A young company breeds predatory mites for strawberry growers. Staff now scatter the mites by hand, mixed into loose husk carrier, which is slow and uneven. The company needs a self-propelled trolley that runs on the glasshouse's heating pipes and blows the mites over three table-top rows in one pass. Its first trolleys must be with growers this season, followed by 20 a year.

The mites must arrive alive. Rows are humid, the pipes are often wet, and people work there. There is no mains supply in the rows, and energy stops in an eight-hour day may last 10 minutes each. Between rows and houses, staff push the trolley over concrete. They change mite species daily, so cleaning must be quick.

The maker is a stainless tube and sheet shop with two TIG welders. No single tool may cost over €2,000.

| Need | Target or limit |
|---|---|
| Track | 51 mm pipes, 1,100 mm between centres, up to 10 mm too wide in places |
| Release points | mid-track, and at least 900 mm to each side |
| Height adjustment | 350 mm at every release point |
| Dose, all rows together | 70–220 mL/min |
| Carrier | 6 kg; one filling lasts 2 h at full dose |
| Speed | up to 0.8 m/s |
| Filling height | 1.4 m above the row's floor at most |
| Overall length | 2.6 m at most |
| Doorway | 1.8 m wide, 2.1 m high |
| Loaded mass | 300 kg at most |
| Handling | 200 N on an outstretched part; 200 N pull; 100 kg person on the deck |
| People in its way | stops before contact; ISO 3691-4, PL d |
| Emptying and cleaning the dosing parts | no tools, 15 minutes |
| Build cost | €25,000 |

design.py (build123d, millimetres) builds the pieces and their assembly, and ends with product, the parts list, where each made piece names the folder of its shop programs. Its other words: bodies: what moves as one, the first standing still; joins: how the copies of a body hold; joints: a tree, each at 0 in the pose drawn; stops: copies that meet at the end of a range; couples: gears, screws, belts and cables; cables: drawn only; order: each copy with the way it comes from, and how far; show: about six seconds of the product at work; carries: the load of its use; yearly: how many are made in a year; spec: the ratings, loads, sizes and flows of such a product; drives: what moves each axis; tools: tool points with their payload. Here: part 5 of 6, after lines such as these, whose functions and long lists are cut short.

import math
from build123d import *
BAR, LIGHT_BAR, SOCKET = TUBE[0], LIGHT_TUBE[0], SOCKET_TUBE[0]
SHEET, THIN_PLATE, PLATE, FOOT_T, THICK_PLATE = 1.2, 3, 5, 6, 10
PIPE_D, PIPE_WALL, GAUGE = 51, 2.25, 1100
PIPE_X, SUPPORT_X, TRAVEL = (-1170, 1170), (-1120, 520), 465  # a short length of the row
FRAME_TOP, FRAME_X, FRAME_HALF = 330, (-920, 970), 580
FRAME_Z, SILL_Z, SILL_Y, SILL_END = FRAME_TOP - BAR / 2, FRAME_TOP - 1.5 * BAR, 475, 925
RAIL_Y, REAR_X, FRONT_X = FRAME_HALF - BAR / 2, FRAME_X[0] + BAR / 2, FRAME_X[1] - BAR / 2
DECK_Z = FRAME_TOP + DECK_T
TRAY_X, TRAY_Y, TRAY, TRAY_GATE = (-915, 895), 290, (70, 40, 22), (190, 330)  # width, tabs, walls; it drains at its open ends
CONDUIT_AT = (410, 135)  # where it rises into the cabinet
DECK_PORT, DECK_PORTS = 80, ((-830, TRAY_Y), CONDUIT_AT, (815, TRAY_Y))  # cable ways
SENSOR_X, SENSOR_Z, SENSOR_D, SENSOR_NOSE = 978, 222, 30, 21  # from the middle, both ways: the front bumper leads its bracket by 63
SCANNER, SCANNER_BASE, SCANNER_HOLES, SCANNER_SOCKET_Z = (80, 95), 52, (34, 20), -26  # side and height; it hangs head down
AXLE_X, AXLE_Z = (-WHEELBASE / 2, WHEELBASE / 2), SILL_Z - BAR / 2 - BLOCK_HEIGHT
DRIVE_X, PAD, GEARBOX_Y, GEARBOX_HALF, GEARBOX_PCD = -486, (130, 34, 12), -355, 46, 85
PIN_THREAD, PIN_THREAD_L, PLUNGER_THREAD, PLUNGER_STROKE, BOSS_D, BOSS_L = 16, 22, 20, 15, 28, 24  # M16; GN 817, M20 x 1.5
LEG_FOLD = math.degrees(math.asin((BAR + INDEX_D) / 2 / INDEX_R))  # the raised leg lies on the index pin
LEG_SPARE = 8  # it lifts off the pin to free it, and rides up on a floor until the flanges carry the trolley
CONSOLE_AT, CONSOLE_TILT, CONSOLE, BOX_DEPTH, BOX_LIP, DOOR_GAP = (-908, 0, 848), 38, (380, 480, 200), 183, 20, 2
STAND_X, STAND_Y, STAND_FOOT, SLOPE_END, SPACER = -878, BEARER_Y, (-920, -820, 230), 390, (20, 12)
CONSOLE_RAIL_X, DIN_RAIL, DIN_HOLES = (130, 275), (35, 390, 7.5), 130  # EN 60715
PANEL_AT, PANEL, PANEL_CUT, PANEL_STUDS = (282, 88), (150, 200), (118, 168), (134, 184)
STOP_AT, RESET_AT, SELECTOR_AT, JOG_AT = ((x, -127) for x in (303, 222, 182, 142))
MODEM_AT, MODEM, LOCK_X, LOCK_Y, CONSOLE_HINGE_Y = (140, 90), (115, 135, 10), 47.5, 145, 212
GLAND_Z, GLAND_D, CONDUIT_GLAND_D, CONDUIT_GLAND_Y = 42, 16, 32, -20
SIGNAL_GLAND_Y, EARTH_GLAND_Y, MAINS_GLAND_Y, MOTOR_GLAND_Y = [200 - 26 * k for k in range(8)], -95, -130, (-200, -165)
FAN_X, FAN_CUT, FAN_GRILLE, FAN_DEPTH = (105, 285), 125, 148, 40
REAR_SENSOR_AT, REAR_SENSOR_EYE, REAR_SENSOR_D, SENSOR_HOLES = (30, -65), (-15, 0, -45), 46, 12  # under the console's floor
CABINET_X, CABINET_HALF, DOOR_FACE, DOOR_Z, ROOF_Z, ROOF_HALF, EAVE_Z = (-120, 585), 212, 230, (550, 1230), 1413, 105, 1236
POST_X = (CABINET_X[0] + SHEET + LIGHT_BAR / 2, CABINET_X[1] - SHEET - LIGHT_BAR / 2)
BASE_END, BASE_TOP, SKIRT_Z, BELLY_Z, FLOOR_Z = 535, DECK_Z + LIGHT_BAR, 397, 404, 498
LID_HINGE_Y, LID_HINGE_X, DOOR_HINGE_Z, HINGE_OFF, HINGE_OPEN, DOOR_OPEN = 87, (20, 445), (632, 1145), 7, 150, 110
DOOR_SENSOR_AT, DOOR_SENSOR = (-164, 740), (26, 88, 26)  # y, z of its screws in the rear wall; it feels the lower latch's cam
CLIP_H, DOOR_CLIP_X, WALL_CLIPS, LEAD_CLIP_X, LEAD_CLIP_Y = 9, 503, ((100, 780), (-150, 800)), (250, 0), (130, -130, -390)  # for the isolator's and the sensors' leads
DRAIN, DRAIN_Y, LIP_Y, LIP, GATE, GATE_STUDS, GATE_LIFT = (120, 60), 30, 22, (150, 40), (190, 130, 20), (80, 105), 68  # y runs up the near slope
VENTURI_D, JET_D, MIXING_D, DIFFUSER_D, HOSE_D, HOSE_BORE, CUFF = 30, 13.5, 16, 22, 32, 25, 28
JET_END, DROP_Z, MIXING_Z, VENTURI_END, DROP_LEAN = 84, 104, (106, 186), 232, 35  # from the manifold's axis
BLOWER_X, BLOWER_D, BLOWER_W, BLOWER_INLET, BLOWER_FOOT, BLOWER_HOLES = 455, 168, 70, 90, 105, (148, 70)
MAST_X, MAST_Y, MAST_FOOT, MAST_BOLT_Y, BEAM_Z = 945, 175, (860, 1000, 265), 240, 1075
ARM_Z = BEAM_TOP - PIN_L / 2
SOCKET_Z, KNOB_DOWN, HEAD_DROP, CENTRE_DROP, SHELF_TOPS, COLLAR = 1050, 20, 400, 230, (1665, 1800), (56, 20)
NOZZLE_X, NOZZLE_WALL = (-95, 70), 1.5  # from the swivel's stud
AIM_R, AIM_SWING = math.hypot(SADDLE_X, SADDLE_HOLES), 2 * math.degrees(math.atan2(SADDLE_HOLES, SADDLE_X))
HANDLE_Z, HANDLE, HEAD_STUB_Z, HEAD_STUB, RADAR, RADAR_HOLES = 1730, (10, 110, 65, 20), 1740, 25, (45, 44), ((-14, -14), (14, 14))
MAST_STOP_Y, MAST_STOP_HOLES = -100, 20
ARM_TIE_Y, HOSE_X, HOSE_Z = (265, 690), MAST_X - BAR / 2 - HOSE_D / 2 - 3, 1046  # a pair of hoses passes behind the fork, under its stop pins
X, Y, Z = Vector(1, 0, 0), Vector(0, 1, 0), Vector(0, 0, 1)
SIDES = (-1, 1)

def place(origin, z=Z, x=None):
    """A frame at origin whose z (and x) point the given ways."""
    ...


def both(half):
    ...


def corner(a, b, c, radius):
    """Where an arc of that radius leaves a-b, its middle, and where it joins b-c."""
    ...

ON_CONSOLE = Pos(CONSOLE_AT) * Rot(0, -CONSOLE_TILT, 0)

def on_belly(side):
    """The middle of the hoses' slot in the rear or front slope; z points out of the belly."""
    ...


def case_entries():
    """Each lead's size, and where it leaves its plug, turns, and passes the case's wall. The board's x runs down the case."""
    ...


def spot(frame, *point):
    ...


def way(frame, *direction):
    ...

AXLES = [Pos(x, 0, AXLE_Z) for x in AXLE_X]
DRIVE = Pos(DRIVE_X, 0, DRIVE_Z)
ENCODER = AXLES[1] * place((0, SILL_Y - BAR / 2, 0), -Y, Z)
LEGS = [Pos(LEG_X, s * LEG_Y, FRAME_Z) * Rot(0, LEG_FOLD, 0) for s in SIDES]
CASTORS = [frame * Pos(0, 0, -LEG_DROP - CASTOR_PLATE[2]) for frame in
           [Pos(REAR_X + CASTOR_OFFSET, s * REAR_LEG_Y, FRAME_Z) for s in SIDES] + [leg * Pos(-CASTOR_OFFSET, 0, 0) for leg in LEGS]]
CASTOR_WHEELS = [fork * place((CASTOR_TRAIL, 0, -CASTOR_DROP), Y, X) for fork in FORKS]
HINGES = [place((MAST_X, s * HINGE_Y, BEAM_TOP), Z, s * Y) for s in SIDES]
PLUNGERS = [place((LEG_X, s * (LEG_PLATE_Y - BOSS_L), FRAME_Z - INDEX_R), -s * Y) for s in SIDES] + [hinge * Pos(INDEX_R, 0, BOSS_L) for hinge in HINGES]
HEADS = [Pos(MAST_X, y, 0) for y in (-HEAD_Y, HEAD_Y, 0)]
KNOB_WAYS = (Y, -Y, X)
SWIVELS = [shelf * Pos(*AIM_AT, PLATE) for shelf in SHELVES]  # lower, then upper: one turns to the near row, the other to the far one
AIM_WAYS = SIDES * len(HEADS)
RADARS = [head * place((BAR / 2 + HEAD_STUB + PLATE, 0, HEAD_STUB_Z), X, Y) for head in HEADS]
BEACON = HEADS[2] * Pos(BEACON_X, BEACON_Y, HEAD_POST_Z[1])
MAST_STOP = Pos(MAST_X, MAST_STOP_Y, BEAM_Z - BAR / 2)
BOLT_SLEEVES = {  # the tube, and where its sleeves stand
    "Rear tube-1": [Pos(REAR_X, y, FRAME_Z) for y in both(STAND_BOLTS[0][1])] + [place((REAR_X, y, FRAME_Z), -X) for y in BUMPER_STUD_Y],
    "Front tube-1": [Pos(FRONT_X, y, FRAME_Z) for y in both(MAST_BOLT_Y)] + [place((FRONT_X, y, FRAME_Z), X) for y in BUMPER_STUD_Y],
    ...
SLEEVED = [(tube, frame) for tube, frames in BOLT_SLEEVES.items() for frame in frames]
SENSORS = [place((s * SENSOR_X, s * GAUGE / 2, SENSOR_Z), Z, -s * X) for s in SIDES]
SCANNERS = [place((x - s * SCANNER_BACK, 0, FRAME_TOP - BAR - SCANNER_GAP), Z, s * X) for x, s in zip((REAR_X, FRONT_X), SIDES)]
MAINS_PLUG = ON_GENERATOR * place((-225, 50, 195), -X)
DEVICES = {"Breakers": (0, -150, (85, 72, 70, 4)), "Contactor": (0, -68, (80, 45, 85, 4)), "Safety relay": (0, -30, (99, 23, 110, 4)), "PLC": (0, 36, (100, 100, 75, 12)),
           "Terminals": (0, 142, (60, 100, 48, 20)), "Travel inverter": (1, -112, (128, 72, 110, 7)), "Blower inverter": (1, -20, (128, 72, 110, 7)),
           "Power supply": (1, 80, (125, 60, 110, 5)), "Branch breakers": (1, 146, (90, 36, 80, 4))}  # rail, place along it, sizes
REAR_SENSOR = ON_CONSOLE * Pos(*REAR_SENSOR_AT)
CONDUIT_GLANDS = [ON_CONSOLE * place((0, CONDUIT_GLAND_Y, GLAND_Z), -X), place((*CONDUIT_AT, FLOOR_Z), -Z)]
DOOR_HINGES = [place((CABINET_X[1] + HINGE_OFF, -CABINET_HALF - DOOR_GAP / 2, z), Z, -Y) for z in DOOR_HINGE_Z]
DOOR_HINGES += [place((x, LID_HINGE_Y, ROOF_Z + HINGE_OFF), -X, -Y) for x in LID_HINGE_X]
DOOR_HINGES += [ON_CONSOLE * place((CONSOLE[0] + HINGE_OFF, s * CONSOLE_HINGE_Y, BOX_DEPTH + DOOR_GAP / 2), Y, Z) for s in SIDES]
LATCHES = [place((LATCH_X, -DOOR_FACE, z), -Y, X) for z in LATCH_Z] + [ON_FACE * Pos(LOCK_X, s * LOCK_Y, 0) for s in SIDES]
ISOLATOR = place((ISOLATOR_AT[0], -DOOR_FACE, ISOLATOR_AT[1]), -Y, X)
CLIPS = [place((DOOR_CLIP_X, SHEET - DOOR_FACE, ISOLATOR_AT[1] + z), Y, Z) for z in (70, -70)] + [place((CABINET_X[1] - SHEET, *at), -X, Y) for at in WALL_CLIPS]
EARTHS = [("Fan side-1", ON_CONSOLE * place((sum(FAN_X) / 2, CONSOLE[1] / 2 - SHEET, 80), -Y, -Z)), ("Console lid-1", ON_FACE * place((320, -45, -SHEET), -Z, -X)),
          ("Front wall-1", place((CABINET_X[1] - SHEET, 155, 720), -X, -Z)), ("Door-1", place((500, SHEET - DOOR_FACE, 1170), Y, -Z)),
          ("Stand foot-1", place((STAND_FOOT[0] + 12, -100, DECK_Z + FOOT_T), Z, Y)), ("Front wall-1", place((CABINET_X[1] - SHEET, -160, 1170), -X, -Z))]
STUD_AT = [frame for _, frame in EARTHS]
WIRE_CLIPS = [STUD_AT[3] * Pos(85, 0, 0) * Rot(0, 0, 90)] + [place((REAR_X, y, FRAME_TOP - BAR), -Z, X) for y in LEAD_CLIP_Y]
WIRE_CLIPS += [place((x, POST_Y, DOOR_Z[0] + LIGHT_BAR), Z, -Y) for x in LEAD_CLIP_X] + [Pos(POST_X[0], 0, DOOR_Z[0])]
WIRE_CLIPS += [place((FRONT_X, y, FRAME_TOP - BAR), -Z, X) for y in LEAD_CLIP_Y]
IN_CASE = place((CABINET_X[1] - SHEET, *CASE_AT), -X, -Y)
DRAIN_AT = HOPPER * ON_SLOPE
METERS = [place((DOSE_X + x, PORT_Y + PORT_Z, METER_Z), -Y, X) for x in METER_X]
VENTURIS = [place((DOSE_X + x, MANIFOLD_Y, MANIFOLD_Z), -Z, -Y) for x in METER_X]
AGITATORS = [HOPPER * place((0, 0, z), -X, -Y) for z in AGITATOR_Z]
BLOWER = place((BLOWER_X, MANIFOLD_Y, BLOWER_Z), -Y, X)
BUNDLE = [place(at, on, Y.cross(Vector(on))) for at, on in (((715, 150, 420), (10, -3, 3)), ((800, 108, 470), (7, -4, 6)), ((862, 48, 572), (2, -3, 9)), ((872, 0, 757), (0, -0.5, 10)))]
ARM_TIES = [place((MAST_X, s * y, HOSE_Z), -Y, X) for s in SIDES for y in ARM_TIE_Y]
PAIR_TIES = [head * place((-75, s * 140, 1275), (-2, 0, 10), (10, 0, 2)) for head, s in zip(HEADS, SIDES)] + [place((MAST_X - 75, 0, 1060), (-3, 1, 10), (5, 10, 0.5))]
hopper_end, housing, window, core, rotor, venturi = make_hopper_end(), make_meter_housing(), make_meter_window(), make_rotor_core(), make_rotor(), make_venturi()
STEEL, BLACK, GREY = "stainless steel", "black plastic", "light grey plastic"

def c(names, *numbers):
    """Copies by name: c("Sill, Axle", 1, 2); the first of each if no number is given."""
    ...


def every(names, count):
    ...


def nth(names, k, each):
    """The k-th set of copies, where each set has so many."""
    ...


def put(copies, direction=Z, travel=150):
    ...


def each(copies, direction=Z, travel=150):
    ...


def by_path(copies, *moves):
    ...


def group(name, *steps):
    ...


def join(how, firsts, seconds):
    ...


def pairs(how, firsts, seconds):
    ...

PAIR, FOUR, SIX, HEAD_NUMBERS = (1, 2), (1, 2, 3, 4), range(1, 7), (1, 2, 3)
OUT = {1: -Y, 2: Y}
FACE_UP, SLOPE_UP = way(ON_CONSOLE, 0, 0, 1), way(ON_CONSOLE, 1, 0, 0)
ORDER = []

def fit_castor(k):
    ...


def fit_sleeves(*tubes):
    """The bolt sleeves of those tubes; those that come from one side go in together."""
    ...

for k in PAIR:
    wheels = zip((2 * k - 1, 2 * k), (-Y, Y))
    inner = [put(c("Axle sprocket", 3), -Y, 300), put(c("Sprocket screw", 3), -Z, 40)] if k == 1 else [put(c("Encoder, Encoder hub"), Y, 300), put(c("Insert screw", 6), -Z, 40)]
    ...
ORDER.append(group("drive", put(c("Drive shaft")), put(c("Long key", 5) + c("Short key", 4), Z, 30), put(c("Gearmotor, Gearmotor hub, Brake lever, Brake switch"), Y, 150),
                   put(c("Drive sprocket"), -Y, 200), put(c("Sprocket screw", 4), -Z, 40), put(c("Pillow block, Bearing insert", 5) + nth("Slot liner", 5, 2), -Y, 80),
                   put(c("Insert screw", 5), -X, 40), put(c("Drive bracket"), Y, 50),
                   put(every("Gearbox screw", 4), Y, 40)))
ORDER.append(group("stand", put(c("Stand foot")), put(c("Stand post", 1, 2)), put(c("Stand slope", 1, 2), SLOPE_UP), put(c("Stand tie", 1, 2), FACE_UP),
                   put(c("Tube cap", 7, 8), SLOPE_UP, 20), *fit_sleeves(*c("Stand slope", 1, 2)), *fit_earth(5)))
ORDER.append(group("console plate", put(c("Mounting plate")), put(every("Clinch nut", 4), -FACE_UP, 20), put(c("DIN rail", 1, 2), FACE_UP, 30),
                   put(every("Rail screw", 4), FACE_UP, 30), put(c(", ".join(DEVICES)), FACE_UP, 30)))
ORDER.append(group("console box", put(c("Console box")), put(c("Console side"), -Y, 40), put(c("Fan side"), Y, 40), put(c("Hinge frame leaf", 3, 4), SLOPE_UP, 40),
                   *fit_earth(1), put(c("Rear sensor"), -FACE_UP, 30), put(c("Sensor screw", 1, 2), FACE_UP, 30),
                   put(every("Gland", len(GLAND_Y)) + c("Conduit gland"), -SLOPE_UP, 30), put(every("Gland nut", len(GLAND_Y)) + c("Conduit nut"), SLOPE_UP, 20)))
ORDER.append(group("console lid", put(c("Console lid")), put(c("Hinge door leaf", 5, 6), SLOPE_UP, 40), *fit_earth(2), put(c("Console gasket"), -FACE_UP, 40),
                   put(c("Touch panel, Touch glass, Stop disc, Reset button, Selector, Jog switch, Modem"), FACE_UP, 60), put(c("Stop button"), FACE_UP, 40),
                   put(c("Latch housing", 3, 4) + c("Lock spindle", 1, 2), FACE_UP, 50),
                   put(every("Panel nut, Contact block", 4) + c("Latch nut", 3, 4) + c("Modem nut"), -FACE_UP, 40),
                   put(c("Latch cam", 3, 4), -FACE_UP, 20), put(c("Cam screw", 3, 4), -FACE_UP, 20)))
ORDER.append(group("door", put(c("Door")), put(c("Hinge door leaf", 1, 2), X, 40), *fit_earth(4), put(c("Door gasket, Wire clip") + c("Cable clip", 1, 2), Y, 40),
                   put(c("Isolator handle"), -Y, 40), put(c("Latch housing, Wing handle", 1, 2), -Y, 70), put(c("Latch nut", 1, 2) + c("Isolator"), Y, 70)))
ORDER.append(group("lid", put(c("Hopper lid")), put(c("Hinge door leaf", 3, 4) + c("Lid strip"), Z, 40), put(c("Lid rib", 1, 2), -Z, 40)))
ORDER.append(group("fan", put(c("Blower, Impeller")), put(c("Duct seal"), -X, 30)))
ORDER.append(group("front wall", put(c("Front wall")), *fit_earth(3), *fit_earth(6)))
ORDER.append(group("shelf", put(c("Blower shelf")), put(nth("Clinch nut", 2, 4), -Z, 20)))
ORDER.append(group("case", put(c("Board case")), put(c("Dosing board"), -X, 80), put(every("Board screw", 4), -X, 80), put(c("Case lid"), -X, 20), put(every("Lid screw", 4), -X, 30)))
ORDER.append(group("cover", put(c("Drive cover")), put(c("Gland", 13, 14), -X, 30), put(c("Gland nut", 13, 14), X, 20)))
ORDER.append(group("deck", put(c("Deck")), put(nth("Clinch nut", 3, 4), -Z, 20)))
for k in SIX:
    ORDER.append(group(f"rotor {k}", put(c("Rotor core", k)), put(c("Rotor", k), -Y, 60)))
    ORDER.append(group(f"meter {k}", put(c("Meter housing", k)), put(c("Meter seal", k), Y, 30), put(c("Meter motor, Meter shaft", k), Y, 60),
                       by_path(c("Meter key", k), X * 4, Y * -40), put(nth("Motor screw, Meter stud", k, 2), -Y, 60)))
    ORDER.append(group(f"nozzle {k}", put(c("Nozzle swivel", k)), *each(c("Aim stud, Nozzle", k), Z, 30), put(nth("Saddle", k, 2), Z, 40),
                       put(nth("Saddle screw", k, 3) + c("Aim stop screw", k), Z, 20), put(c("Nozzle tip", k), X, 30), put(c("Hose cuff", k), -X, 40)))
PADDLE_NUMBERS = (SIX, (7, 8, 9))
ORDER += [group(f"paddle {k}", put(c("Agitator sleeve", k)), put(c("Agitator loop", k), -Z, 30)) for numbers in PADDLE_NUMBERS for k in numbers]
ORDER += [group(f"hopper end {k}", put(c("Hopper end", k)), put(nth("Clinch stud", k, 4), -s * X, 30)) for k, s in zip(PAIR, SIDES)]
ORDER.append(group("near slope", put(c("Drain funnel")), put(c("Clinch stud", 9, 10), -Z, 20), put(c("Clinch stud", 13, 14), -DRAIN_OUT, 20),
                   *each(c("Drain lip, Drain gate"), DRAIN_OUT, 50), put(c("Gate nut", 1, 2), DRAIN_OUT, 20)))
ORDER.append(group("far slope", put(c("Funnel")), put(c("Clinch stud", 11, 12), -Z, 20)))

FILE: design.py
ORDER.append(group("dosing unit", put(c("Hopper floor")), put(["@near slope", "@far slope"]), *(put([f"@hopper end {k}"], s * X) for k, s in zip(PAIR, SIDES)),
                   put(c("Manifold"), X, 450), put(c("Duct cap") + c("Agitator bearing", 1, 2), -X, 30), put(c("Agitator motor, Agitator hub", 1, 2), X, 30),
                   *(put(nth("Stud nut", k, 4), s * X, 20) for k, s in zip(PAIR, SIDES)),
                   put([f"@meter {k}" for k in SIX], Y, 250), by_path(every("Hang screw", 12), Z * 450),
                   *(step for k, numbers in zip(PAIR, PADDLE_NUMBERS) for step in (
                       by_path([f"@paddle {n}" for n in numbers], Z * 450), put(c("Agitator shaft", k), -X, 480), put(c("Agitator screw", *numbers), Z, 20))),
                   put(c("Hub screw", 1, 2), -Y, 20), put(every("Grommet", 6), -Z, 20), put(every("Venturi", 6), -Z, 140), put(every("Ear screw", 6) + nth("Hose cuff", 2, 6), -Z, 40),
                   put([f"@rotor {k}" for k in SIX], -Y, 60), put(every("Meter window", 6), -Y, 40), put(every("Meter nut", 12), -Y, 20)))
ORDER.append(group("roof", put(c("Back wall")), put(c("Hinge frame leaf", 1, 2), Z, 40), put(c("Roof rib", 1, 2), -Z - Y, 40), put(["@lid"], -Y, 60), put(c("Hinge pin", 3, 4), X, 70)))
ORDER.append(group("cabinet", put(c("Base rail", 1, 2)), put(c("End bar", 1, 2) + every("Short sleeve", 4)),
                   put(c("Rear post, Short leg, Long leg", 1, 2)), put(c("End bar", 3, 5), -X), put(c("Belly"), Z, 900),
                   *(put(c("Skirt", k), OUT[k]) for k in PAIR), *(put(c("Side bar, Hopper bar", k), OUT[k]) for k in PAIR), put(c("Front post", 1, 2), X), put(c("End bar", 4, 6), X),
                   put(c("Small cap", 3, 4, 5, 6) + c("Grip hoop"), Z, 20), put(["@shelf"], Z, 100), *each(c("Rear wall, Vent plate"), -X),
                   put(every("Vent screw", 4), -X, 20), put(every("Vent nut", 4), X, 20),
                   put(["@front wall"], X), put(c("Port liner", 4), Z, 20), *(put(c("Slot trim", k), way(on_belly(s), 0, 0, 1), 10) for k, s in zip(PAIR, SIDES)),
                   put(c("Hinge post leaf", 1, 2) + c("Lid rest"), X, 40), put(c("Small cap", 1, 2, 7), X, 20), put(c("Small cap", 8, 9), -X, 20),
                   put(c("Conduit gland", 2), -Z, 30), put(c("Conduit nut", 2), Z, 950),
                   by_path(["@case", *c("Cable clip", 3, 4)], X * -60, Y * -500), put(every("Case screw", 4), X, 30),
                   put(["@door"], -Y, 150), put(c("Hinge pin", 1, 2), -Z, 70), by_path(c("Latch cam", 1, 2), Y * 340, X * 20, Y * 150), put(c("Cam screw", 1, 2), Y, 15),
                   by_path(c("Door sensor"), X * 60, Y * 450), by_path(c("Wire clip", 5, 6, 7), Z * 30, X * 30, Y * 450), put(c("Sensor screw", 3, 4), -X, 30),
                   put(["@dosing unit"], Z, 1000), by_path(["@fan"], X * 14, Z * 10, Y * 500), by_path(every("Blower screw", 4), Z * 240, Y * 500),
                   put(c("Filling deck"), Z, 200), put(every("Rim screw", 8), Z, 30), put(c("Hopper screen"), Z, 200), put(every("Screen nut", 4), Z, 20)))
ORDER.append(group("mast", put(c("Mast foot")), put(c("Mast post", 1, 2)), put(c("Beam", 1, 2)), put(c("Mast socket"), X), put(c("Weld nut", 3), X, 30),
                   *(put(c("Tube cap", k + 15), OUT[k], 20) for k in PAIR), *each(c("Stay, Stay plate"), -X),
                   put(c("Hinge plate", 1, 2)), put(c("Stop pin", 5, 6, 7, 8) + c("Plunger boss", 3, 4), Z, 40), put(c("Cheek packer", 1, 2), -Z, 30), put(c("Hinge cheek", 1, 2), -Z, 30),
                   put(c("Stop box"), -Z, 80), put(c("Box screw", 1, 2), Z, 70),
                   put(c("Stop button", 2), X, 40)))
for k in HEAD_NUMBERS:
    beacon = [put(c("Beacon plate"), -Y, 40)], [put(c("Beacon base, Beacon dome"), Z, 40), put(c("Beacon screw", 1, 2), -Z, 30)]
    ORDER.append(group(f"head {k}", put(c("Head post", k)), put(c("Tube cap", k + 8), -Z, 20), *each(c("Nozzle shelf, Top shelf", k)), put(c("Handle", k), -X, 40),
                       *each(c("Head stub, Radar plate", k), X, 60), *(beacon[0] if k == 3 else []), put(c("Stop collar", k), -Z, 650),
                       put(c("Radar", k), X, 60), put(nth("Radar screw", k, 2), X, 60),
                       by_path([f"@nozzle {2 * k - 1}", f"@nozzle {2 * k}"], Z * 20, Y * 100), put(nth("Aim knob", k, 2), -Z, 20), *(beacon[1] if k == 3 else [])))
CROSS_TUBES = c("Bay tube, Mast tube, Front tube") + c("Cross tube", 1, 2)
ORDER.append(group(
    "trolley", put(c("Side rail", 1, 2)), put(CROSS_TUBES), put(c("Rear tube"), -X), put(c("Bearer", 1, 2) + c("Drive bearer")), put(c("Sill, Rear leg", 1, 2), -Z),
    put(c("Rear joist") + every("Middle joist", 2) + every("Front joist", 3)), put(every("Block sleeve", 8), -Z, 50),
    *fit_sleeves(*(tube for tube in BOLT_SLEEVES if "slope" not in tube)),
    put(c("Castor plate", 1, 2) + every("Tension lug", 4) + c("Sensor bracket, Scanner bracket", 1, 2) + c("Cable tray"), -Z, 50), *each(c("Chain wall, Chain plate"), -Z, 50), put(c("Tension lug", 5) + c("Bearing pad"), Z, 50),
    put(c("Tube cap", 3, 4), X, 20), put(c("Tube cap", 12, 13), -X, 20),
    *(step for k in PAIR for step in each(c("Tube cap, Leg stub", k) + [f"@leg plate {k}"], OUT[k], 50)),
    put(["@axle 1", "@axle 2"], -Z, 200), put(every("Block washer", 8), -Z, 60), put(every("Block bolt", 8), -Z, 100), put(every("Block nut", 8), Z, 20), put(c("Encoder screw"), -Y, 20),
    put(c("Nip guard"), -Z, 130), by_path(c("Guard screw", 1, 2), Y * 80, Z * -200),
    put(["@drive"], Z, 300), put(c("Block washer", 9, 10), Z, 60), put(c("Pad bolt, Bracket bolt", 1, 2), Z, 80), put(c("Bracket nut", 1, 2), -Z, 20),
    {"put": c("Long chain, Drive chain"), "in_place": "opened"},
    *(step for ks, out in (((1, 2), X), ((3, 4), -X), ((5,), -X)) for step in (put(c("Tension nut", *ks), out, 20), put(c("Tension screw", *ks), out, 50))),
    put(c("Chain trough"), -Z, 100), *(put(nth("Trough screw", k, 3), OUT[k], 20) for k in PAIR),
    *(step for k in PAIR for step in (put([f"@leg {k}"], OUT[k], 60), put(c("Pivot screw", k), OUT[k], 100), by_path(c("Plunger body, Plunger pin", k), OUT[k] * -40, Z * -60))),
    *fit_castor(1), *fit_castor(2),
    put(c("Rail sensor", 1, 2) + c("Wire clip", 2, 3, 4, 8, 9, 10), -Z, 80), *(by_path(c("Sensor nut", k), Z * 45, X * 80 * s) for k, s in zip(PAIR, SIDES)),
    put(c("Scanner", 1, 2), -Z, 120), *(put(nth("Scanner screw", k, 4), -s * X, 20) for k, s in zip(PAIR, SIDES)),
    *(step for k, out in ((1, -X), (2, X)) for step in (put(c("Bumper", k), out, 80), put(nth("Bumper nut", k, 3), -out, 14))),
    put(["@deck"], Z, 300), put(every("Deck screw", 16) + every("Port liner", 3) + c("Deck hatch"), Z, 20), put(["@cover"], Z, 200), put(every("Cover screw, Hatch screw", 4), Z, 20),
    put(["@stand"], Z, 200), put(every("Stand bolt", 4), -Z, 70), put(every("Stand nut", 4), Z, 20),
    put(every("Console pad", 4), FACE_UP, 30), put(["@console box"], FACE_UP), put(every("Spacer", 4), FACE_UP, 200), put(["@console plate"], FACE_UP, 200),
    put(every("Console bolt", 4), FACE_UP, 200), put(c("Filter fan, Outlet filter"), Y, 60),
    put(every("Console nut", 4), -FACE_UP, 20), {**by_path(["@console lid"], SLOPE_UP * 8, FACE_UP * 80),
        "turn": {"at": list(spot(ON_CONSOLE, BOX_LIP, 0, BOX_DEPTH - SHEET)), "axis": list(-Y), "angle": 4}}, put(c("Hinge pin", 5), -Y, 70), put(c("Hinge pin", 6), Y, 70),
    by_path(c("Generator frame, Generator tank, Generator engine, Generator valve cover, Generator plug") + c("Generator stud", 1, 2), Z * 3, X * 60, Y * 900),
    put(every("Generator bolt", 4), -Z, 70),
    put(["@cabinet"], Z, 300), put(every("Cabinet bolt", 4), -Z, 90), put(every("Cabinet nut", 4), Z, 20),
    by_path(["@mast"], Z * 3, X * 300), put(every("Mast bolt", 4), Z, 80), put(every("Mast nut", 4), -Z, 20), put(c("Stay bolt", 1, 2), -X, 30), put(c("Stay nut", 1, 2), X, 20),
    put(["@roof"], Z, 900), put(every("Wall screw", 6), Y, 20),
    *(put([f"@arm {k}"], OUT[k], 120) for k in PAIR), put(c("Arm screw", 1, 2), Z, 100), put(c("Arm nut", 1, 2), -Z, 30), put(c("Plunger body, Plunger pin", 3, 4), Z, 50),
    put([f"@head {k}" for k in HEAD_NUMBERS], Z, 450), put(every("Post screw", 3), X, 30), *(put(c("Star knob", k), KNOB_WAYS[k - 1], 30) for k in HEAD_NUMBERS)))
ORDER += [put(c("Rail support", 1, 2)), put(c("Rail pipe", 1, 2)), put(["@trolley"], Z, 300)]

# What moves as one
BODIES = {
    "drive": c("Drive shaft, Gearmotor hub, Drive sprocket") + c("Long key, Bearing insert, Insert screw", 5) + c("Short key, Sprocket screw", 4),
    "door": c("Door, Door gasket, Isolator handle, Isolator, Wire clip") + c("Hinge door leaf, Latch housing, Latch nut, Cable clip", 1, 2)
    + c("Earth stud, Earth lug, Earth nut", 4),
    "hopper lid": c("Hopper lid, Lid strip") + c("Hinge door leaf", 3, 4) + c("Lid rib", 1, 2),
    "console lid": c("Console lid, Console gasket, Touch panel, Touch glass, Stop disc, Stop button, Reset button, Selector, Jog switch, Modem, Modem nut")
    + every("Panel nut, Contact block", 4) + c("Hinge door leaf", 5, 6) + c("Latch housing, Latch nut", 3, 4) + c("Earth stud, Earth lug, Earth nut", 2),
    "drain gate": c("Drain gate"),
    "blower": c("Impeller"),
}
NEAR_FAR, HEAD_NAMES = ("near", "far"), ("near head", "far head", "centre head")
for k, end, side in zip(PAIR, ("rear", "front"), NEAR_FAR):
    BODIES[f"{end} axle"] = (c("Axle, Short key, Axle sprocket, Sprocket screw", k)
        + nth("Long key, Roller, Flange, End cap, Axle washer, Axle screw, Bearing insert, Insert screw", k, 2)
                             + (c("Short key, Axle sprocket, Sprocket screw", 3) if k == 1 else c("Encoder hub") + c("Insert screw", 6)))
    BODIES[f"{side} leg"] = c("Swing leg, Barrel", k) + c("Tube cap", k + 4) + nth("Bush", k, 2) + c("Castor plate, Castor top", k + 2) + nth("Castor bolt, Castor nut", k + 2, 4)
    BODIES[f"{side} arm"] = c("Arm, Quadrant, Arm socket, Weld nut, Star knob", k) + c("Barrel", k + 2) + c("Tube cap", k + 13) + nth("Bush", k + 2, 2)
    BODIES[f"{side} leg lock"], BODIES[f"{side} arm lock"] = c("Plunger pin", k), c("Plunger pin", k + 2)
    BODIES[f"door latch {k}"], BODIES[f"console lock {k}"] = c("Wing handle, Latch cam, Cam screw", k), c("Lock spindle", k) + c("Latch cam, Cam screw", k + 2)
    BODIES[f"agitator {k}"] = c("Agitator shaft, Agitator hub, Hub screw", k) + c("Agitator sleeve, Agitator loop, Agitator screw", *PADDLE_NUMBERS[k - 1])
for k in FOUR:
    BODIES[f"swivel {k}"], BODIES[f"castor wheel {k}"] = c("Castor fork", k), c("Castor hub, Castor tyre", k)
for k in SIX:
    BODIES[f"meter {k}"] = c("Meter shaft, Meter key, Rotor core, Rotor", k)
    BODIES[f"nozzle {k}"] = c("Nozzle swivel, Aim stud, Aim knob, Aim stop screw, Nozzle, Nozzle tip, Hose cuff", k) + nth("Saddle", k, 2) + nth("Saddle screw", k, 3)

for k, name in zip(HEAD_NUMBERS, HEAD_NAMES):
    BODIES[name] = (c("Head post, Handle, Head stub, Post screw, Nozzle shelf, Top shelf, Stop collar, Radar plate, Radar", k) + c("Tube cap", k + 8) + nth("Radar screw", k, 2)
                    + (c("Beacon plate, Beacon base, Beacon dome") + c("Beacon screw", 1, 2) if k == 3 else []))
TRACK = c("Rail pipe, Rail support", 1, 2)
ALL_COPIES = [copy for entry in ORDER for step in entry.get("steps", [entry]) for copy in step["put"] if copy[0] != "@"]
BODIES = {"track": TRACK, "trolley": [copy for copy in ALL_COPIES if not any(copy in body for body in (TRACK, *BODIES.values()))], **BODIES}

# Welds are TIG; the earth studs are stud-welded.
FIXED_LEAVES = every("Hinge post leaf", 2) + every("Hinge frame leaf", 4)
WELDS = (join("weld", c("Side rail", 1, 2), CROSS_TUBES + c("Rear tube")) + join("weld", c("Bearer", 1, 2) + c("Drive bearer"), c("Rear tube, Bay tube"))
         + join("weld", c("Sill", 1, 2), c("Rear tube, Bay tube, Mast tube") + c("Cross tube", 1, 2)) + join("weld", c("Rear tube"), c("Rear leg", 1, 2) + c("Sensor bracket"))
         + pairs("weld", c("Side rail", 2) + c("Rear tube, Front tube"), c("Sensor bracket", 2) + c("Scanner bracket", 1, 2))
         + join("weld", c("Cable tray"), c("Rear tube, Bay tube, Mast tube") + c("Cross tube", 1, 2))
         + join("weld", c("Chain wall, Chain plate"), c("Bay tube") + c("Cross tube", 1, 2)) + join("weld", c("Chain wall"), c("Chain plate"))
         + pairs("weld", c("Rear leg, Swing leg", 1, 2), every("Castor plate", 4)) + pairs("weld", c("Sill", 1, 2, 1, 2), every("Tension lug", 4))
         + join("weld", c("Side rail"), c("Tension lug", 5) + c("Bearing pad")) + pairs("weld", c("Side rail, Leg plate", 1, 2), c("Leg stub", 1, 2, 1, 2))
         + pairs("weld", c("Leg plate, Hinge plate", 1, 1, 2, 2), every("Stop pin", 8)) + pairs("weld", c("Swing leg, Arm", 1, 2), every("Barrel", 4))
         + join("weld", c("Stand foot"), c("Stand post", 1, 2)) + pairs("weld", c("Stand post", 1, 2), c("Stand slope", 1, 2))
         + join("weld", c("Stand slope", 1, 2), c("Stand tie", 1, 2))
         + join("weld", c("Console box"), c("Console side, Fan side")) + join("weld", c("Base rail", 1, 2), c("End bar", 1, 2))
         + pairs("weld", c("Base rail", 1, 2) * 3, c("Rear post, Short leg, Long leg", 1, 2))
         + join("weld", c("Rear post", 1, 2), c("End bar", 3, 5) + c("Rear wall")) + join("weld", c("Front post", 1, 2), c("End bar", 4, 6) + c("Front wall"))
         + pairs("weld", c("Side bar, Hopper bar", 1, 2) * 2, c("Rear post, Front post", 1, 2, 1, 2)) + join("weld", c("Hopper lid"), c("Lid strip"))
         + join("weld", c("Blower shelf"), c("Side bar", 1, 2)) + join("weld", c("Belly"), c("Skirt, Short leg, Long leg", 1, 2))
         + pairs("weld", c("Skirt", 1, 2), c("Side bar", 1, 2))
         + join("weld", c("Grip hoop"), c("End bar", 5) + c("Rear wall"))
         + join("weld", c("Front wall"), c("Lid rest")) + pairs("weld", c("Front wall, Back wall, Console box", 1, 1), FIXED_LEAVES)
         + pairs("weld", c("Door, Hopper lid, Console lid", 1, 1), every("Hinge door leaf", 6))
         + join("weld", c("Drain funnel, Funnel, Hopper floor, Manifold"), c("Hopper end", 1, 2)) + join("weld", c("Hopper floor"), c("Drain funnel, Funnel"))
         + pairs("weld", every("Agitator sleeve", 9), every("Agitator loop", 9)) + pairs("weld", c("Manifold, Drain funnel"), c("Duct cap, Drain lip"))
         + pairs("weld", c("Beam, Hinge cheek", 1, 2), c("Cheek packer", 1, 2, 1, 2)) + pairs("weld", every("Head stub", 3), every("Radar plate", 3))
         + join("weld", c("Mast foot"), c("Mast post", 1, 2)) + pairs("weld", c("Beam", 1, 2) * 3, c("Mast post, Hinge plate", 1, 2) + c("Mast socket", 1, 1))
         + join("weld", c("Stay"), c("Mast socket, Stay plate")) + pairs("weld", c("Arm", 1, 2) * 2, c("Quadrant, Arm socket", 1, 2))
         + pairs("weld", c("Arm socket", 1, 2) + c("Mast socket"), every("Weld nut", 3)) + pairs("weld", every("Head post", 3) * 2, every("Nozzle shelf, Top shelf", 3))
         + pairs("weld", every("Head post", 3) * 2, every("Handle, Head stub", 3)) + join("weld", c("Head post", 3), c("Beacon plate"))
         + pairs("weld", c("Rear tube", 1, 1) + c("Sill, Swing leg, Stand slope", 1, 2) + every("Head post", 3) + c("Sill, Arm, Beam", 1, 2), every("Tube cap", 17))
         + pairs("weld", c("Base rail, Rear post, Front post", 1, 2) + c("Lid rest") + c("Base rail", 1, 2), every("Small cap", 9))
         + pairs("weld", [tube for tube, _ in SLEEVED], every("Bolt sleeve", len(SLEEVED))) + pairs("weld", c("Sill", 1, 1, 1, 1, 2, 2, 2, 2), every("Block sleeve", 8))
         + pairs("weld", c("Base rail", 1, 1, 2, 2), every("Short sleeve", 4)) + join("weld", c("Rear joist"), c("Rear tube, Bay tube"))
         + join("weld", every("Middle joist", 2), c("Cross tube", 1, 2)) + join("weld", every("Front joist", 3), c("Cross tube", 2) + c("Mast tube"))
         + pairs("weld", c("Leg plate, Leg plate, Hinge plate", 1, 2), every("Pivot boss", 2) + every("Plunger boss", 4))
         + pairs("weld", c("Hopper lid, Back wall", 1, 1), every("Lid rib, Roof rib", 2))
         + pairs("weld", [panel for panel, _ in EARTHS], every("Earth stud", len(EARTHS))))
JOINS = (WELDS + pairs("press", c("Barrel", 1, 1, 2, 2, 3, 3, 4, 4), every("Bush", 8)) + pairs("press", every("Meter housing", 6), every("Meter seal", 6))
         + pairs("press", FIXED_LEAVES, every("Hinge pin", 6)) + pairs("press", every("Nozzle", 6), every("Nozzle tip", 6))
         + pairs("press", c("Hopper end", 1, 1, 1, 1, 2, 2, 2, 2) + c("Drain funnel, Funnel, Drain funnel", 1, 1), every("Clinch stud", 14))
         + pairs("press", c("Mounting plate, Blower shelf, Deck", 1, 1, 1, 1), every("Clinch nut", 12))
         + join("snap", c("Manifold"), every("Grommet", 6)) + join("snap", c("Fan side"), c("Filter fan, Outlet filter")) + join("rests", c("Rail pipe", 1, 2), c("Rail support", 1, 2))
         + pairs("overmould", every("Rotor", 6), every("Rotor core", 6)) + pairs("glue", every("Nozzle shelf", 3), every("Stop collar", 3))
         + pairs("glue", c("Door, Console lid, Blower"), c("Door gasket, Console gasket, Duct seal"))
         + pairs("glue", c("Door, Front wall", 1, 1) + c("Door") + c("Rear tube", 1, 1, 1) + c("Side bar", 2, 2) + c("End bar", 3) + c("Front tube", 1, 1, 1),
                 every("Cable clip", 4) + every("Wire clip", 10))
         + pairs("glue", c("Deck", 1, 1, 1) + c("Blower shelf"), every("Port liner", 4)) + join("glue", c("Belly"), every("Slot trim", 2))
         + [[f"DIN rail-{rail + 1}", f"{name}-1", "snap"] for name, (rail, _, _) in DEVICES.items()] + pairs("clamp", every("Saddle", 12), c("Nozzle", *sorted([*SIX] * 2)))
         + pairs("clamp", every("Hose cuff", 12), every("Nozzle, Venturi", 6)))


def joint(kind, name, on, frame, axis=(0, 0, 1), **more):
    return {"name": name, "type": kind, "on": on, "moves": name, "at": list(frame.position), "axis": list(way(frame, *axis)), **more}


JOINTS = [
    {**joint("slide", "travel", "track", Pos(0, 0, AXLE_Z), X, range=list(both(TRAVEL)), lifts_off=True), "moves": "trolley"},
    joint("hinge", "drive", "trolley", DRIVE * Pos(0, GEARBOX_Y, 0), Y), joint("hinge", "rear axle", "trolley", AXLES[0], Y), joint("hinge", "front axle", "trolley", AXLES[1], Y),
    joint("hinge", "blower", "trolley", BLOWER),
    *(joint("hinge", f"meter {k}", "trolley", meter) for k, meter in zip(SIX, METERS)),
    *(joint("hinge", f"agitator {k}", "trolley", frame) for k, frame in zip(PAIR, AGITATORS)),
    joint("hinge", "door", "trolley", DOOR_HINGES[0], range=[0, DOOR_OPEN], after={"door latch 1": 90, "door latch 2": 90}),
    joint("hinge", "hopper lid", "trolley", DOOR_HINGES[2], range=[0, HINGE_OPEN]),
    joint("slide", "drain gate", "trolley", DRAIN_AT * Pos(0, GATE_STUDS[1], 0), Y, range=[0, GATE_LIFT], holds_by=c("Gate nut, Drain gate")),
    joint("hinge", "console lid", "trolley", DOOR_HINGES[4], range=[0, HINGE_OPEN], after={"console lock 1": 90, "console lock 2": 90}),
]
STOPS = [{"joint": name, "at": at, "between": [f"Hinge door leaf-{k}", FIXED_LEAVES[k - 1]]}
         for name, at, k in (("door", DOOR_OPEN, 1), ("hopper lid", HINGE_OPEN, 3), ("console lid", HINGE_OPEN, 5))]
STOPS += [{"joint": "drain gate", "at": at, "between": c("Drain gate") + other} for at, other in ((0, c("Drain lip")), (GATE_LIFT, c("Clinch stud", 13)))]
for k, side, s in zip(PAIR, NEAR_FAR, SIDES):
    JOINTS += [
        joint("slide", f"{side} leg lock", "trolley", PLUNGERS[k - 1], range=[0, PLUNGER_STROKE]),
        joint("slide", f"{side} arm lock", "trolley", PLUNGERS[k + 1], range=[0, PLUNGER_STROKE]),
        joint("hinge", f"{side} leg", "trolley", LEGS[k - 1], -Y, range=[-LEG_SPARE, LEG_FOLD], after={f"{side} leg lock": PLUNGER_STROKE}, holds_by=c("Plunger pin, Swing leg", k)),
        joint("hinge", f"{side} arm", "trolley", HINGES[k - 1], Z * s, range=[0, 90], after={f"{side} arm lock": PLUNGER_STROKE}, holds_by=c("Plunger pin", k + 2)
            + c("Quadrant", k)),
        joint("slide", f"{side} head", f"{side} arm", HEADS[k - 1] * Pos(0, 0, ARM_Z), range=[-HEAD_DROP, 0], holds_by=c("Star knob, Head post", k)),
        joint("hinge", f"door latch {k}", "door", LATCHES[k - 1], range=[0, 90]), joint("hinge", f"console lock {k}", "console lid", LATCHES[k + 1], range=[0, 90])]
    STOPS += [{"joint": f"{side} leg", "at": at, "between": c("Swing leg", k) + c("Stop pin", 2 * k - n)} for at, n in ((-LEG_SPARE, 0), (LEG_FOLD, 1))]
    STOPS += [{"joint": f"{side} arm", "at": at, "between": c("Quadrant", k) + c("Stop pin", n)} for at, n in zip((0, 90), ((6, 5), (7, 8))[k - 1])]
    STOPS += [{"joint": f"{side} head", "at": at, "between": c(f"Arm socket, {stop}", k)} for at, stop in ((0, "Post screw"), (-HEAD_DROP, "Stop collar"))]
JOINTS.append(joint("slide", "centre head", "trolley", HEADS[2] * Pos(0, 0, BEAM_Z), range=[-CENTRE_DROP, 0], holds_by=c("Star knob, Head post", 3)))
STOPS += [{"joint": "centre head", "at": at, "between": c("Mast socket") + c(stop, 3)} for at, stop in ((0, "Post screw"), (-CENTRE_DROP, "Stop collar"))]
for k, frame, s in zip(SIX, SWIVELS, AIM_WAYS):
    head = (k + 1) // 2
    under = c("Nozzle shelf" if s < 0 else "Top shelf", head)
    JOINTS.append(joint("hinge", f"nozzle {k}", HEAD_NAMES[head - 1], frame, Z * s, range=[0, AIM_SWING], holds_by=c("Aim knob", k) + under))
    STOPS += [{"joint": f"nozzle {k}", "at": at, "between": c("Aim stop screw", k) + under} for at in (0, AIM_SWING)]
for k, on in zip(FOUR, ("trolley", "trolley", "near leg", "far leg")):
    JOINTS += [joint("hinge", f"swivel {k}", on, CASTORS[k - 1], slack=True), joint("hinge", f"castor wheel {k}", f"swivel {k}", CASTOR_WHEELS[k - 1])]


# Hoses and cables; the hoses' spiral rib is left off, and a cable's cores, plugs and ferrules are drawn as one line

def hose(d, finish, *stations):
    """Through (body, point, direction) stations."""
    return {"d": d, "finish": finish, "through": [[body, list(Vector(at)), list(Vector(on).normalized())] for body, at, on in stations]}


def bends(radius, *points):
    """Stations along straight runs with round corners; a name among the points says which body carries those after it."""
    body, corners = "trolley", []
    for point in points:
        if isinstance(point, str):
            body = point
        else:
            corners.append((body, Vector(point)))
    stations = [(*corners[0], corners[1][1] - corners[0][1])]
    for (_, a), (body, b), (_, d) in zip(corners, corners[1:], corners[2:]):
        enter, _, leave = corner(a, b, d, radius)
        stations += [(body, enter, b - a)] * ((enter - stations[-1][1]).dot((b - a).normalized()) > 2) + [(body, leave, d - b)]
    return stations + [(*corners[-1], corners[-1][1] - corners[-2][1])]


def cable(d, *points, finish="black rubber"):
    return hose(d, finish, *bends(3.3 * d, *points))


def along(body, frame, x=0, y=0, sense=1):
    return body, spot(frame, x, y, 0), way(frame, 0, 0, sense)


def bow(nozzle):
    """Where the arc begins in which a hose comes up to its nozzle; it swings with the aim."""
    radius, angle, lean = BOWS[nozzle - 1]
    return SWIVELS[nozzle - 1] * Pos(NOZZLE_X[0], 0, HOSE_BORE / 2) * Rot(lean, 0, 0) * Pos(0, 0, -radius) * Rot(0, -angle, 0) * place((0, 0, radius), X, Y)


def arm_run(head):
    """The bodies and frames that a side head's pair passes: the tie on the beam, the loop on the arm, and the free length that rises and falls with the head."""
    s, body = SIDES[head - 1], HEAD_NAMES[head - 1]
    tied = [place((HOSE_X, s * ARM_TIE_Y[0], HOSE_Z), s * Y, -Z), place((HOSE_X - LOOP_PLAY, s * ARM_TIE_Y[1], HOSE_Z), (1, 10 * s, -1), (0, -s, -10))]
    return list(zip(("trolley", f"{NEAR_FAR[head - 1]} arm", body, body), (*tied, ELBOWS[head - 1], PAIR_TIES[head - 1])))


def air_hose(meter, seat, head, upper, lean, level, *run):
    """From a venturi, at a lean through the belly's slot down to a level, by the run's corners to its seat in the bundle (degrees), and to one of a head's nozzles."""
    start, slope, nozzle, half = spot(VENTURIS[meter - 1], 0, 0, VENTURI_END), math.radians(lean), 2 * head - 1 + upper, HOSE_D / 2 + 0.3
    knee = start - Z * (HOSE_BEND * math.tan(abs(slope) / 2) + 0.01)
    foot = knee + Vector(math.tan(slope), 0, -1) * (knee.Z - level)
    ring_at = Vector(HOSE_D + 0.5, 0, 0).rotate(Axis.Z, seat)
    stations = bends(HOSE_BEND, start, knee, foot, *run) + [along("trolley", frame, ring_at.X, ring_at.Y) for frame in BUNDLE]
    run_on = [("trolley", SHOULDERS[head - 1]), *arm_run(head)] if head < 3 else [("trolley", PAIR_TIES[2])]
    stations += [along(body, frame, -half if upper else half) for body, frame in run_on]
    stations += [along(f"nozzle {nozzle}", bow(nozzle)), (f"nozzle {nozzle}", spot(SWIVELS[nozzle - 1], NOZZLE_X[0] - 1, 0, HOSE_BORE / 2), X)]
    return hose(HOSE_D, "#b3c3dc plastic", *stations)


def on_bow(head):
    """A head's lead is tied inside the bow of its upper hose."""
    return along(f"nozzle {2 * head}", bow(2 * head), 0, -HOSE_D / 2 - 3)


def radar_lead(head):
    """From the box under the beam to the groove between a pair of hoses, whose slack it shares."""
    s, body, plug = SIDES[head - 1], HEAD_NAMES[head - 1], spot(RADARS[head - 1], -RADAR[0] / 2 - 13, 0, 19)
    front, low = MAST_X + BAR / 2 + 11, BEAM_Z - 35
    start = bends(17, (front, MAST_STOP_Y + s * 33, low), (front, s * (MAST_Y + 40), low), (MAST_X, s * (MAST_Y + 50), low))
    return hose(5, "black rubber", *start, *(along(on, frame, 0, -s * GROOVE) for on, frame in arm_run(head)), on_bow(head),
                *bends(17, body, (MAST_X - 100, plug.Y - 20, plug.Z), plug - Y * 20, plug))


def tie(body, frame, *corners):
    """A cable tie, drawn shut round those corners."""
    start = (Vector(corners[0]) + Vector(corners[-1])) / 2
    return cable(4, body, *(spot(frame, *point) for point in (start, *corners, start)), finish=BLACK)


def round_box(xs, ys):
    return (xs[1], ys[1]), (xs[0], ys[1]), (xs[0], ys[0]), (xs[1], ys[0])


def in_console(x, y, z=GLAND_Z):
    return spot(ON_CONSOLE, x, y, z)


def terminal(name, edge, y, z=GLAND_Z, out=0):
    """A terminal in a device's upper (1) or lower (-1) edge; y and z are the console's."""
    rail, _, (high, *_) = DEVICES[name]
    return in_console(CONSOLE_RAIL_X[rail] + edge * (high / 2 + 0.5 + out), y, z)


def link(d, z, first, second, finish="#2a4fa0 plastic"):
    """A lead between two terminals, each (device, edge, y), at its own level in the channel between the rails."""
    return cable(d, terminal(*first, z), in_console(CHANNEL_X, first[2], z), in_console(CHANNEL_X, second[2], z), terminal(*second, z), finish=finish)


def lid_lead(k, start):
    """The k-th lead from the lid: it runs along the hinge, where it twists, and back to the terminals."""
    lane, hinge, back, low = -64 - 8 * k, 330 + 6 * k, 120 + 6 * k, 141
    return cable(3, "console lid", in_console(*start, UNDER_LID), in_console(start[0], lane, UNDER_LID), in_console(hinge, lane, UNDER_LID), "trolley",
                 in_console(hinge, back, low), in_console(CHANNEL_X, back, low), in_console(CHANNEL_X, back), terminal("Terminals", 1, back))


def from_terminals(k):
    """The k-th signal lead, as far as the outside of its gland."""
    y, inside = SIGNAL_GLAND_Y[k], 186 - 12 * k
    return [terminal("Terminals", -1, inside), in_console(78, inside), in_console(26, y), in_console(-55, y)]


def tray_lane(k):
    return TRAY_Y + 31 - 5.5 * k


def signal(k, *points, d=5):
    """It goes down the far post and through the deck into its lane of the tray, for which None stands."""
    post_x, post_y, lane, turn = STAND_X - BAR / 2 - 4.5, STAND_Y + 18 - 6.5 * k, tray_lane(k) - (d - 5) / 2, 440 - 8 * k
    floor = TRAY_FLOOR + d / 2
    return cable(d, *from_terminals(k), (-950, post_y, 770), (post_x, post_y, 720), (post_x, post_y, turn), (post_x, lane, turn), (-846, lane, turn), (-846, lane, floor),
                 *([(lane, floor)[n - 1] if v is None else v for n, v in enumerate(point)] for point in points))


def core(name):
    """Where one of the conduit's cores leaves it: in the console, 25 further in, and in the cabinet."""
    y, z, *far = CORES[name]
    return [in_console(x, CONDUIT_GLAND_Y + y, GLAND_Z + z) for x in (8, 33)], Vector(*CONDUIT_AT, FLOOR_Z + 8) + (*far, 0)


def rise(name, z):
    start = core(name)[1]
    return start, (start.X, start.Y, z)


def from_board(entry, onward):
    """A lead from its plug on the board, out through the case's wall; onward gives its corners from there."""
    d, plug, turn, wall = case_entries()[entry]
    return cable(d, *(spot(IN_CASE, *at) for at in (plug, turn)), *onward(spot(IN_CASE, *wall)))


def earth(stud, *points):
    """A bonding wire that ends in the lug on that stud."""
    return cable(4, *points, spot(STUD_AT[stud - 1], 42, 0, 4), spot(STUD_AT[stud - 1], 18, 0, 4), finish=EARTH_GREEN)


EARTH_GREEN, RED, LIVE = "#8fb02a plastic", "#c0281e plastic", "black rubber"
HOSE_BEND, ON_DECK, OVER_BASE, GROOVE, LOOP_PLAY = 100, DECK_Z + HOSE_D / 2 + 4.5, BASE_TOP + HOSE_D / 2 + 3, 14, 6
TRAY_FLOOR, CONDUIT_D, CHANNEL_X, UNDER_LID = FRAME_TOP - BAR - TRAY[1] + SHEET + 0.3, 26, 195, 175
CONDUIT_Y, CONDUIT_Z = TRAY_Y - 20, TRAY_FLOOR + CONDUIT_D / 2
CORES = {"blower": (5, 5, -1, -6), "24 V": (-7, -1, 7, 0), "bus": (6, -4, -8, -1), "door": (-3, 6, -5, 6), "earth": (0, -8, 3, 7)}  # off its middle, at both ends
SHOULDERS = [place((MAST_X - 57, s * 95, 965), (0, s, 1), (3, 2 * s, -2)) for s in SIDES]
ELBOWS = [head * place((-58, s * 10, 1100), (0, 5 * s, 1), (7.5, s, -5)) for head, s in zip(HEADS, SIDES)]
BOWS = ((150, 80, -35), (195, 90, 10), (120, 50, 5), (195, 90, 10), (145, 75, -5), (160, 85, -28))  # radius, angle and lean
SCANNER_PLUGS = [spot(SCANNERS[k], SCANNER[0] / 2, s * (SCANNER[0] / 2 + 12), SCANNER_SOCKET_Z) for k, s in ((0, -1), (0, 1), (1, 1))]
ROUND_POST = [[(CABINET_X[0] - 50 - 40 * k, 140 - 10 * k, OVER_BASE), (CABINET_X[0] - 50 - 40 * k, 290 + 34 * k, ON_DECK), (405, 290 + 34 * k, ON_DECK),
               (570 + 10 * (k % 2), 240 + 30 * k, (410, 390, 360)[k])] for k in range(3)]
HOSES = [air_hose(1, 60, 2, 0, -64, OVER_BASE, *ROUND_POST[2]), air_hose(2, 120, 2, 1, -61, OVER_BASE, *ROUND_POST[1]), air_hose(3, 180, 3, 1, -58, OVER_BASE, *ROUND_POST[0]),
         air_hose(4, 0, 3, 0, 57, OVER_BASE, (535, 158, OVER_BASE), (575, 165, OVER_BASE)), air_hose(5, 300, 1, 0, 63, OVER_BASE, (545, 116, OVER_BASE), (585, 126, OVER_BASE)),
         air_hose(6, 240, 1, 1, 74, OVER_BASE + 36, (545, 108, OVER_BASE + 36), (585, 118, OVER_BASE + 36))]
ROUND_BUNDLE = [Vector(1.7 * HOSE_D + 4, 0).rotate(Axis.Z, 60 * k) for k in range(6)]
ROUND_PAIR = round_box(both(HOSE_D + 2.5), both(HOSE_D / 2 + 2.5))
ROUND_BOW = round_box(both(HOSE_D / 2 + 2.5), (-HOSE_D / 2 - 8, HOSE_D / 2 + 2.5))
ROUND_ARM = [(25, 54), (-28, 54), (-58 - LOOP_PLAY, 28), (-58 - LOOP_PLAY, -36), (-22, -36), (25, 0)]
TIES = ([tie("trolley", frame, *ROUND_BUNDLE) for frame in BUNDLE + [BUNDLE[2] * Pos(0, 0, z) for z in (-8, -4, 4)]]  # the third is a broad strap
        + [cable(3, spot(BUNDLE[3], *ROUND_BUNDLE[0]), spot(BUNDLE[3], 120, 0, -4), spot(BUNDLE[3], 185, 0, -16), finish=BLACK)]  # the top one's tail
        + [tie(body, frame, *ROUND_ARM) for body, frame in zip(["trolley", "near arm", "trolley", "far arm"], ARM_TIES)]
        + [tie(body, frame, *ROUND_PAIR) for body, frame in zip([*HEAD_NAMES[:2], "trolley"], PAIR_TIES)] + [tie(f"nozzle {k}", bow(k), *ROUND_BOW) for k in (2, 4, 6)]
        + [tie("trolley", Pos(STAND_X, y, z), *round_box((-33, 25), (-32, 25))) for y in both(STAND_Y) for z in (490, 690)]
        + [tie("trolley", Pos(MAST_X, MAST_Y, z), *round_box((-25, 25), (-25, 31))) for z in (500, 900)]
        + [tie("trolley", place((x, TRAY_Y, TRAY_FLOOR), X, Y), *round_box((-40, 40), (-6, CONDUIT_D + 3))) for x in (-700, -400, -70, 150, 520, 760)])

# Supply: the generator gives 230 V, 9.5 A, by its plug and a 3 x 2.5 mm2 cable, up the near post to the 10 A earth-fault breakers. All mains gear is in the console, behind its key.
# 230 V, 1.2 A goes from the breakers straight to the 24 V supply, so that the controls stay alive after a stop.
# 230 V, 6.5 A goes through the contactor to both inverters. The travel motor (0.25 kW) and its brake each have a cable; the blower's (0.55 kW) is screened, and lies in the conduit.
# All 24 V passes the branch breakers, which are electronic, so that they trip on a supply that limits its current to 10 A.
# 24 V, 1.2 A (breaker 2 A) goes to the terminals for the console: PLC, safety relay, contactor's coil, touch panel, modem, fan and buttons.
# 24 V, 0.9 A (breaker 2 A) goes to the terminals for all leads that leave it: scanners, radars, beacon, bumpers, encoder, sensors and switches. Their cores bear 4 A.
# 24 V, 7.2 A (breaker 8 A, 1.5 mm2) goes through the contactor's third pole, the conduit and the isolator on the door to the dosing board.
# The board hands 24 V, 1 A (fuse 2 A) and the RS-485 bus to each meter's driver and encoder, and switches 24 V, 0.6 A (fuse 1 A) to each agitator; its lead to the PLC has a 0.5 A fuse.
# The PLC gives each inverter its run, direction and speed. Encoder, both rail sensors, the four radars, selector and jog switch reach its inputs by the terminals.
# Travel stops where the leading rail sensor loses the pipe, or where a radar finds something in the way of a head or the console.
# The PLC counts the way on the encoder, and holds the trolley to 0.3 m/s in the last 1.5 m at each end of a taught row, and all along a row that isn't taught.
# The scanners guard people, at shin height. The leading one's stop field is 1400 wide and reaches 800 beyond its bumper; from 0.8 m/s, 0.15 s and 1.5 m/s2 take 333 mm,
# so the nozzles' tips stand 276 short, and the console's edge 449. Its warning field, to 1.5 m, slows the trolley to 0.3 m/s. The bumpers are the last resort: 41 mm from 0.3 m/s.
# Scanners, stop buttons, bumpers, the door's switch and the brake release's switch each open the safety relay on two channels. It drops the contactor's coil, and with it
# the brake, and both inverters' safe torque off; the blue button resets it. So the trolley can't drive while its brake is latched off.
# Earth comes with the mains cores to the terminals, and from there to studs on the console, its lid, the cabinet, its door and the stand.
CABLES = [
    # Generator to breakers; breakers to the 24 V supply and to the contactor; contactor to both inverters
    cable(10, spot(MAINS_PLUG, 0, 0, 85), spot(MAINS_PLUG, 0, 0, 130), (STAND_X - 45, -STAND_Y + 40, 560), (STAND_X - 25.5, -STAND_Y + 8, 620), (STAND_X - 25.5, -STAND_Y + 8, 725),
          (-955, MAINS_GLAND_Y, 775), in_console(-70, MAINS_GLAND_Y), terminal("Breakers", -1, MAINS_GLAND_Y)),
    link(4, 27, ("Breakers", 1, -160), ("Power supply", -1, 60), LIVE),
    cable(4, terminal("Breakers", 1, -135, 66), terminal("Breakers", 1, -135, 66, 15), in_console(188, -102, 66), in_console(74, -102, 66), terminal("Contactor", -1, -74, 66, 15.5),
          terminal("Contactor", -1, -74, 66)),
    link(4, 76, ("Contactor", 1, -82), ("Travel inverter", -1, -112), LIVE), link(4, 83, ("Contactor", 1, -72), ("Blower inverter", -1, -40), LIVE),
    # 24 V to the branch breakers, and from them to the terminals, twice, and the contactor's third pole; terminals to PLC, safety relay and fan
    cable(4, terminal("Power supply", 1, 100, 60), in_console(356, 100, 60), in_console(356, 146, 60), terminal("Branch breakers", 1, 146, 60), finish=RED),
    *(cable(4, terminal("Branch breakers", -1, y, 46), terminal("Terminals", 1, y, 46), finish=RED) for y in (151, 158)),
    link(4, 34, ("Branch breakers", -1, 134), ("Contactor", 1, -52), RED),
    link(3, 22, ("Terminals", 1, 96), ("PLC", 1, 72)), link(3, 40, ("Terminals", 1, 112), ("Safety relay", 1, -24)),
    cable(3, terminal("Terminals", 1, 186), terminal("Terminals", 1, 186, out=12), in_console(172.5, 186, 90), in_console(148, 186, 90), in_console(148, CONSOLE[1] / 2 - FAN_DEPTH, 90)),
    # Safety relay to the contactor's coil and to both inverters' safe torque off; PLC to both inverters
    link(3, 66, ("Safety relay", 1, -36), ("Contactor", 1, -60)),
    link(3, 94, ("Safety relay", 1, -36), ("Travel inverter", -1, -85)), link(3, 104, ("Safety relay", 1, -24), ("Blower inverter", -1, -50)),
    link(3, 54, ("PLC", 1, -5), ("Travel inverter", -1, -100)), link(3, 66, ("PLC", 1, 40), ("Blower inverter", -1, 10)),

    # Lid: touch panel, jog switch, selector, reset and stop button; modem
    *(lid_lead(k, start) for k, start in enumerate([(250, PANEL_AT[1] - PANEL_CUT[1] / 2), *((x, y + 16.5) for x, y in (JOG_AT, SELECTOR_AT, RESET_AT, STOP_AT))])),
    cable(3, "console lid", in_console(*MODEM_AT, CONSOLE[2] - 14), in_console(*MODEM_AT, UNDER_LID), in_console(PANEL_AT[0] - PANEL_CUT[0] / 2, MODEM_AT[1], UNDER_LID)),
    # The conduit lies in the tray. Its cores: blower motor, 24 V, bus, door switch, earth
    hose(CONDUIT_D, "#6f737c plastic", along("trolley", CONDUIT_GLANDS[0] * Pos(0, 0, -8)), along("trolley", CONDUIT_GLANDS[0] * Pos(0, 0, 26)),
         ("trolley", (-1040, 75, 755), (-0.1, 0.85, -0.5)), ("trolley", (-985, 190, 690), (0.65, 0.5, -0.55)), ("trolley", (-895, 255, 545), (0.45, 0.2, -1)),
         *bends(80, (-826, CONDUIT_Y, 370), (-826, CONDUIT_Y, CONDUIT_Z), (TRAY_GATE[0] + 30, CONDUIT_Y, CONDUIT_Z), (*CONDUIT_AT, CONDUIT_Z), (*CONDUIT_AT, FLOOR_Z + 8))),
    cable(8, *core("blower")[0], in_console(70, 2, 106), terminal("Blower inverter", -1, 2, 106)),
    cable(8, *rise("blower", 820), spot(BLOWER, 0, 128, BLOWER_FOOT), spot(BLOWER, 0, 95, BLOWER_FOOT)),
    cable(6, *core("24 V")[0], in_console(62, -54), terminal("Contactor", -1, -54), finish=RED),
    cable(6, *rise("24 V", 620), spot(CLIPS[2], 0, 80, CLIP_H), spot(CLIPS[2], 0, -50, CLIP_H), (520, -40, 830), (510, -150, 790), "door",
          spot(CLIPS[1], 0, 48, CLIP_H), spot(ISOLATOR, 0, -70, -SHEET - CLIP_H), spot(ISOLATOR, 0, -30, -SHEET - CLIP_H), finish=RED),
    from_board(8, lambda wall: (wall - Z * 45, spot(CLIPS[3], 0, -60, CLIP_H), spot(CLIPS[3], 0, 50, CLIP_H), (535, -115, 750), (545, -160, 870), "door",
               spot(CLIPS[0], 0, 48, CLIP_H), spot(ISOLATOR, 0, 70, -SHEET - CLIP_H), spot(ISOLATOR, 0, 30, -SHEET - CLIP_H))),
    cable(5, *core("bus")[0], in_console(55, -5), terminal("PLC", -1, -5)),
    from_board(9, lambda wall: ((wall.X, wall.Y, 855), *rise("bus", 855)[::-1])),
    cable(4, *core("door")[0], in_console(55, -30, 58), terminal("Safety relay", -1, -30, 58)),
    cable(4, *rise("door", 600), *(spot(WIRE_CLIPS[k], 0, y, CLIP_H) for k, y in ((4, 80), (5, -50), (6, 130), (6, DOOR_SENSOR_AT[0]))),
          (POST_X[0], DOOR_SENSOR_AT[0], DOOR_SENSOR_AT[1] + SENSOR_HOLES + 6 - DOOR_SENSOR[1])),
    cable(4, *core("earth")[0], in_console(55, 20, 30), in_console(70, 96, 30), terminal("Terminals", -1, 96, 30), finish=EARTH_GREEN),
    earth(3, *rise("earth", 595), (540, 155, 595)),
    # In the tray: front rail sensor, front bumper, encoder, rear bumper, rear rail sensor, rear scanner, and one cable to the mast's box for its stop button, the beacon and the radars
    signal(0, (SENSOR_X, None, None), (SENSOR_X, GAUGE / 2 - 80, SENSOR_Z + 35), spot(SENSORS[1], 0, 6, 35)),
    signal(1, (FRONT_X, None, None), (FRONT_X, 215, 254), *(spot(WIRE_CLIPS[k], 0, y, CLIP_H) for k, y in ((7, -35), (8, 35))), (FRONT_X, -MAST_BOLT_Y, 258),
           *(spot(WIRE_CLIPS[9], 0, y, CLIP_H) for y in (-50, 100)), (885, -530, 281), (905, -590, 268), (1000, -565, 262), (1000, -565, FRAME_Z - 19)),
    signal(2, (550, None, None), (585, None, 282), (590, SILL_Y - 45, 282), spot(ENCODER, 0, 80, 25), spot(ENCODER, 0, 41, 25)),
    signal(3, (-965, None, None), (-965, None, FRAME_Z - 19)),
    signal(4, (-940, None, None), (-940, 250, 281), *(spot(WIRE_CLIPS[k], 0, y, CLIP_H) for k, y in ((1, -50), (3, 30))), (-SENSOR_X, -450, SENSOR_Z + 35), spot(SENSORS[0], 0, 6, 35)),
    signal(5, (-935, None, None), (-935, 200, 259), (SCANNER_PLUGS[0].X, 120, SCANNER_PLUGS[0].Z), SCANNER_PLUGS[0]),
    signal(6, (DECK_PORTS[2][0], None, None), (DECK_PORTS[2][0], None, 385), (MAST_X, MAST_Y + 24.5, 400), (MAST_X, MAST_Y + 24.5, 950), (MAST_X + 36, MAST_Y + 30, 1000),
           (MAST_X + 34, 100, 1010), (MAST_X + 34, MAST_STOP_Y + 33, 1010), d=8),
    # The front scanner is the rear one's slave; their link takes the lane that the rear rail sensor's lead leaves free.
    cable(5, SCANNER_PLUGS[1], SCANNER_PLUGS[1] - Y * 25, (-770, SCANNER_PLUGS[1].Y - 25, 270), (-740, 100, 283), (-740, tray_lane(4), 283), (-680, tray_lane(4), TRAY_FLOOR + 2.5),
          (915, tray_lane(4), TRAY_FLOOR + 2.5), (SCANNER_PLUGS[2].X, 120, SCANNER_PLUGS[2].Z), SCANNER_PLUGS[2]),
    # Radars and beacon
    cable(5, *from_terminals(7), (-945, 30, 790), (-850, 20, 822), spot(REAR_SENSOR, *REAR_SENSOR_EYE) + (0, REAR_SENSOR_D / 2 + 30, 0), spot(REAR_SENSOR, *REAR_SENSOR_EYE) + Y * REAR_SENSOR_D / 2),
    radar_lead(1), radar_lead(2),
    hose(5, "black rubber", ("trolley", spot(MAST_STOP, -BAR / 2, 20, -20), -X), along("trolley", PAIR_TIES[2], 0, -GROOVE), on_bow(3), along("centre head", BEACON * place((-36, 0, 12), X))),
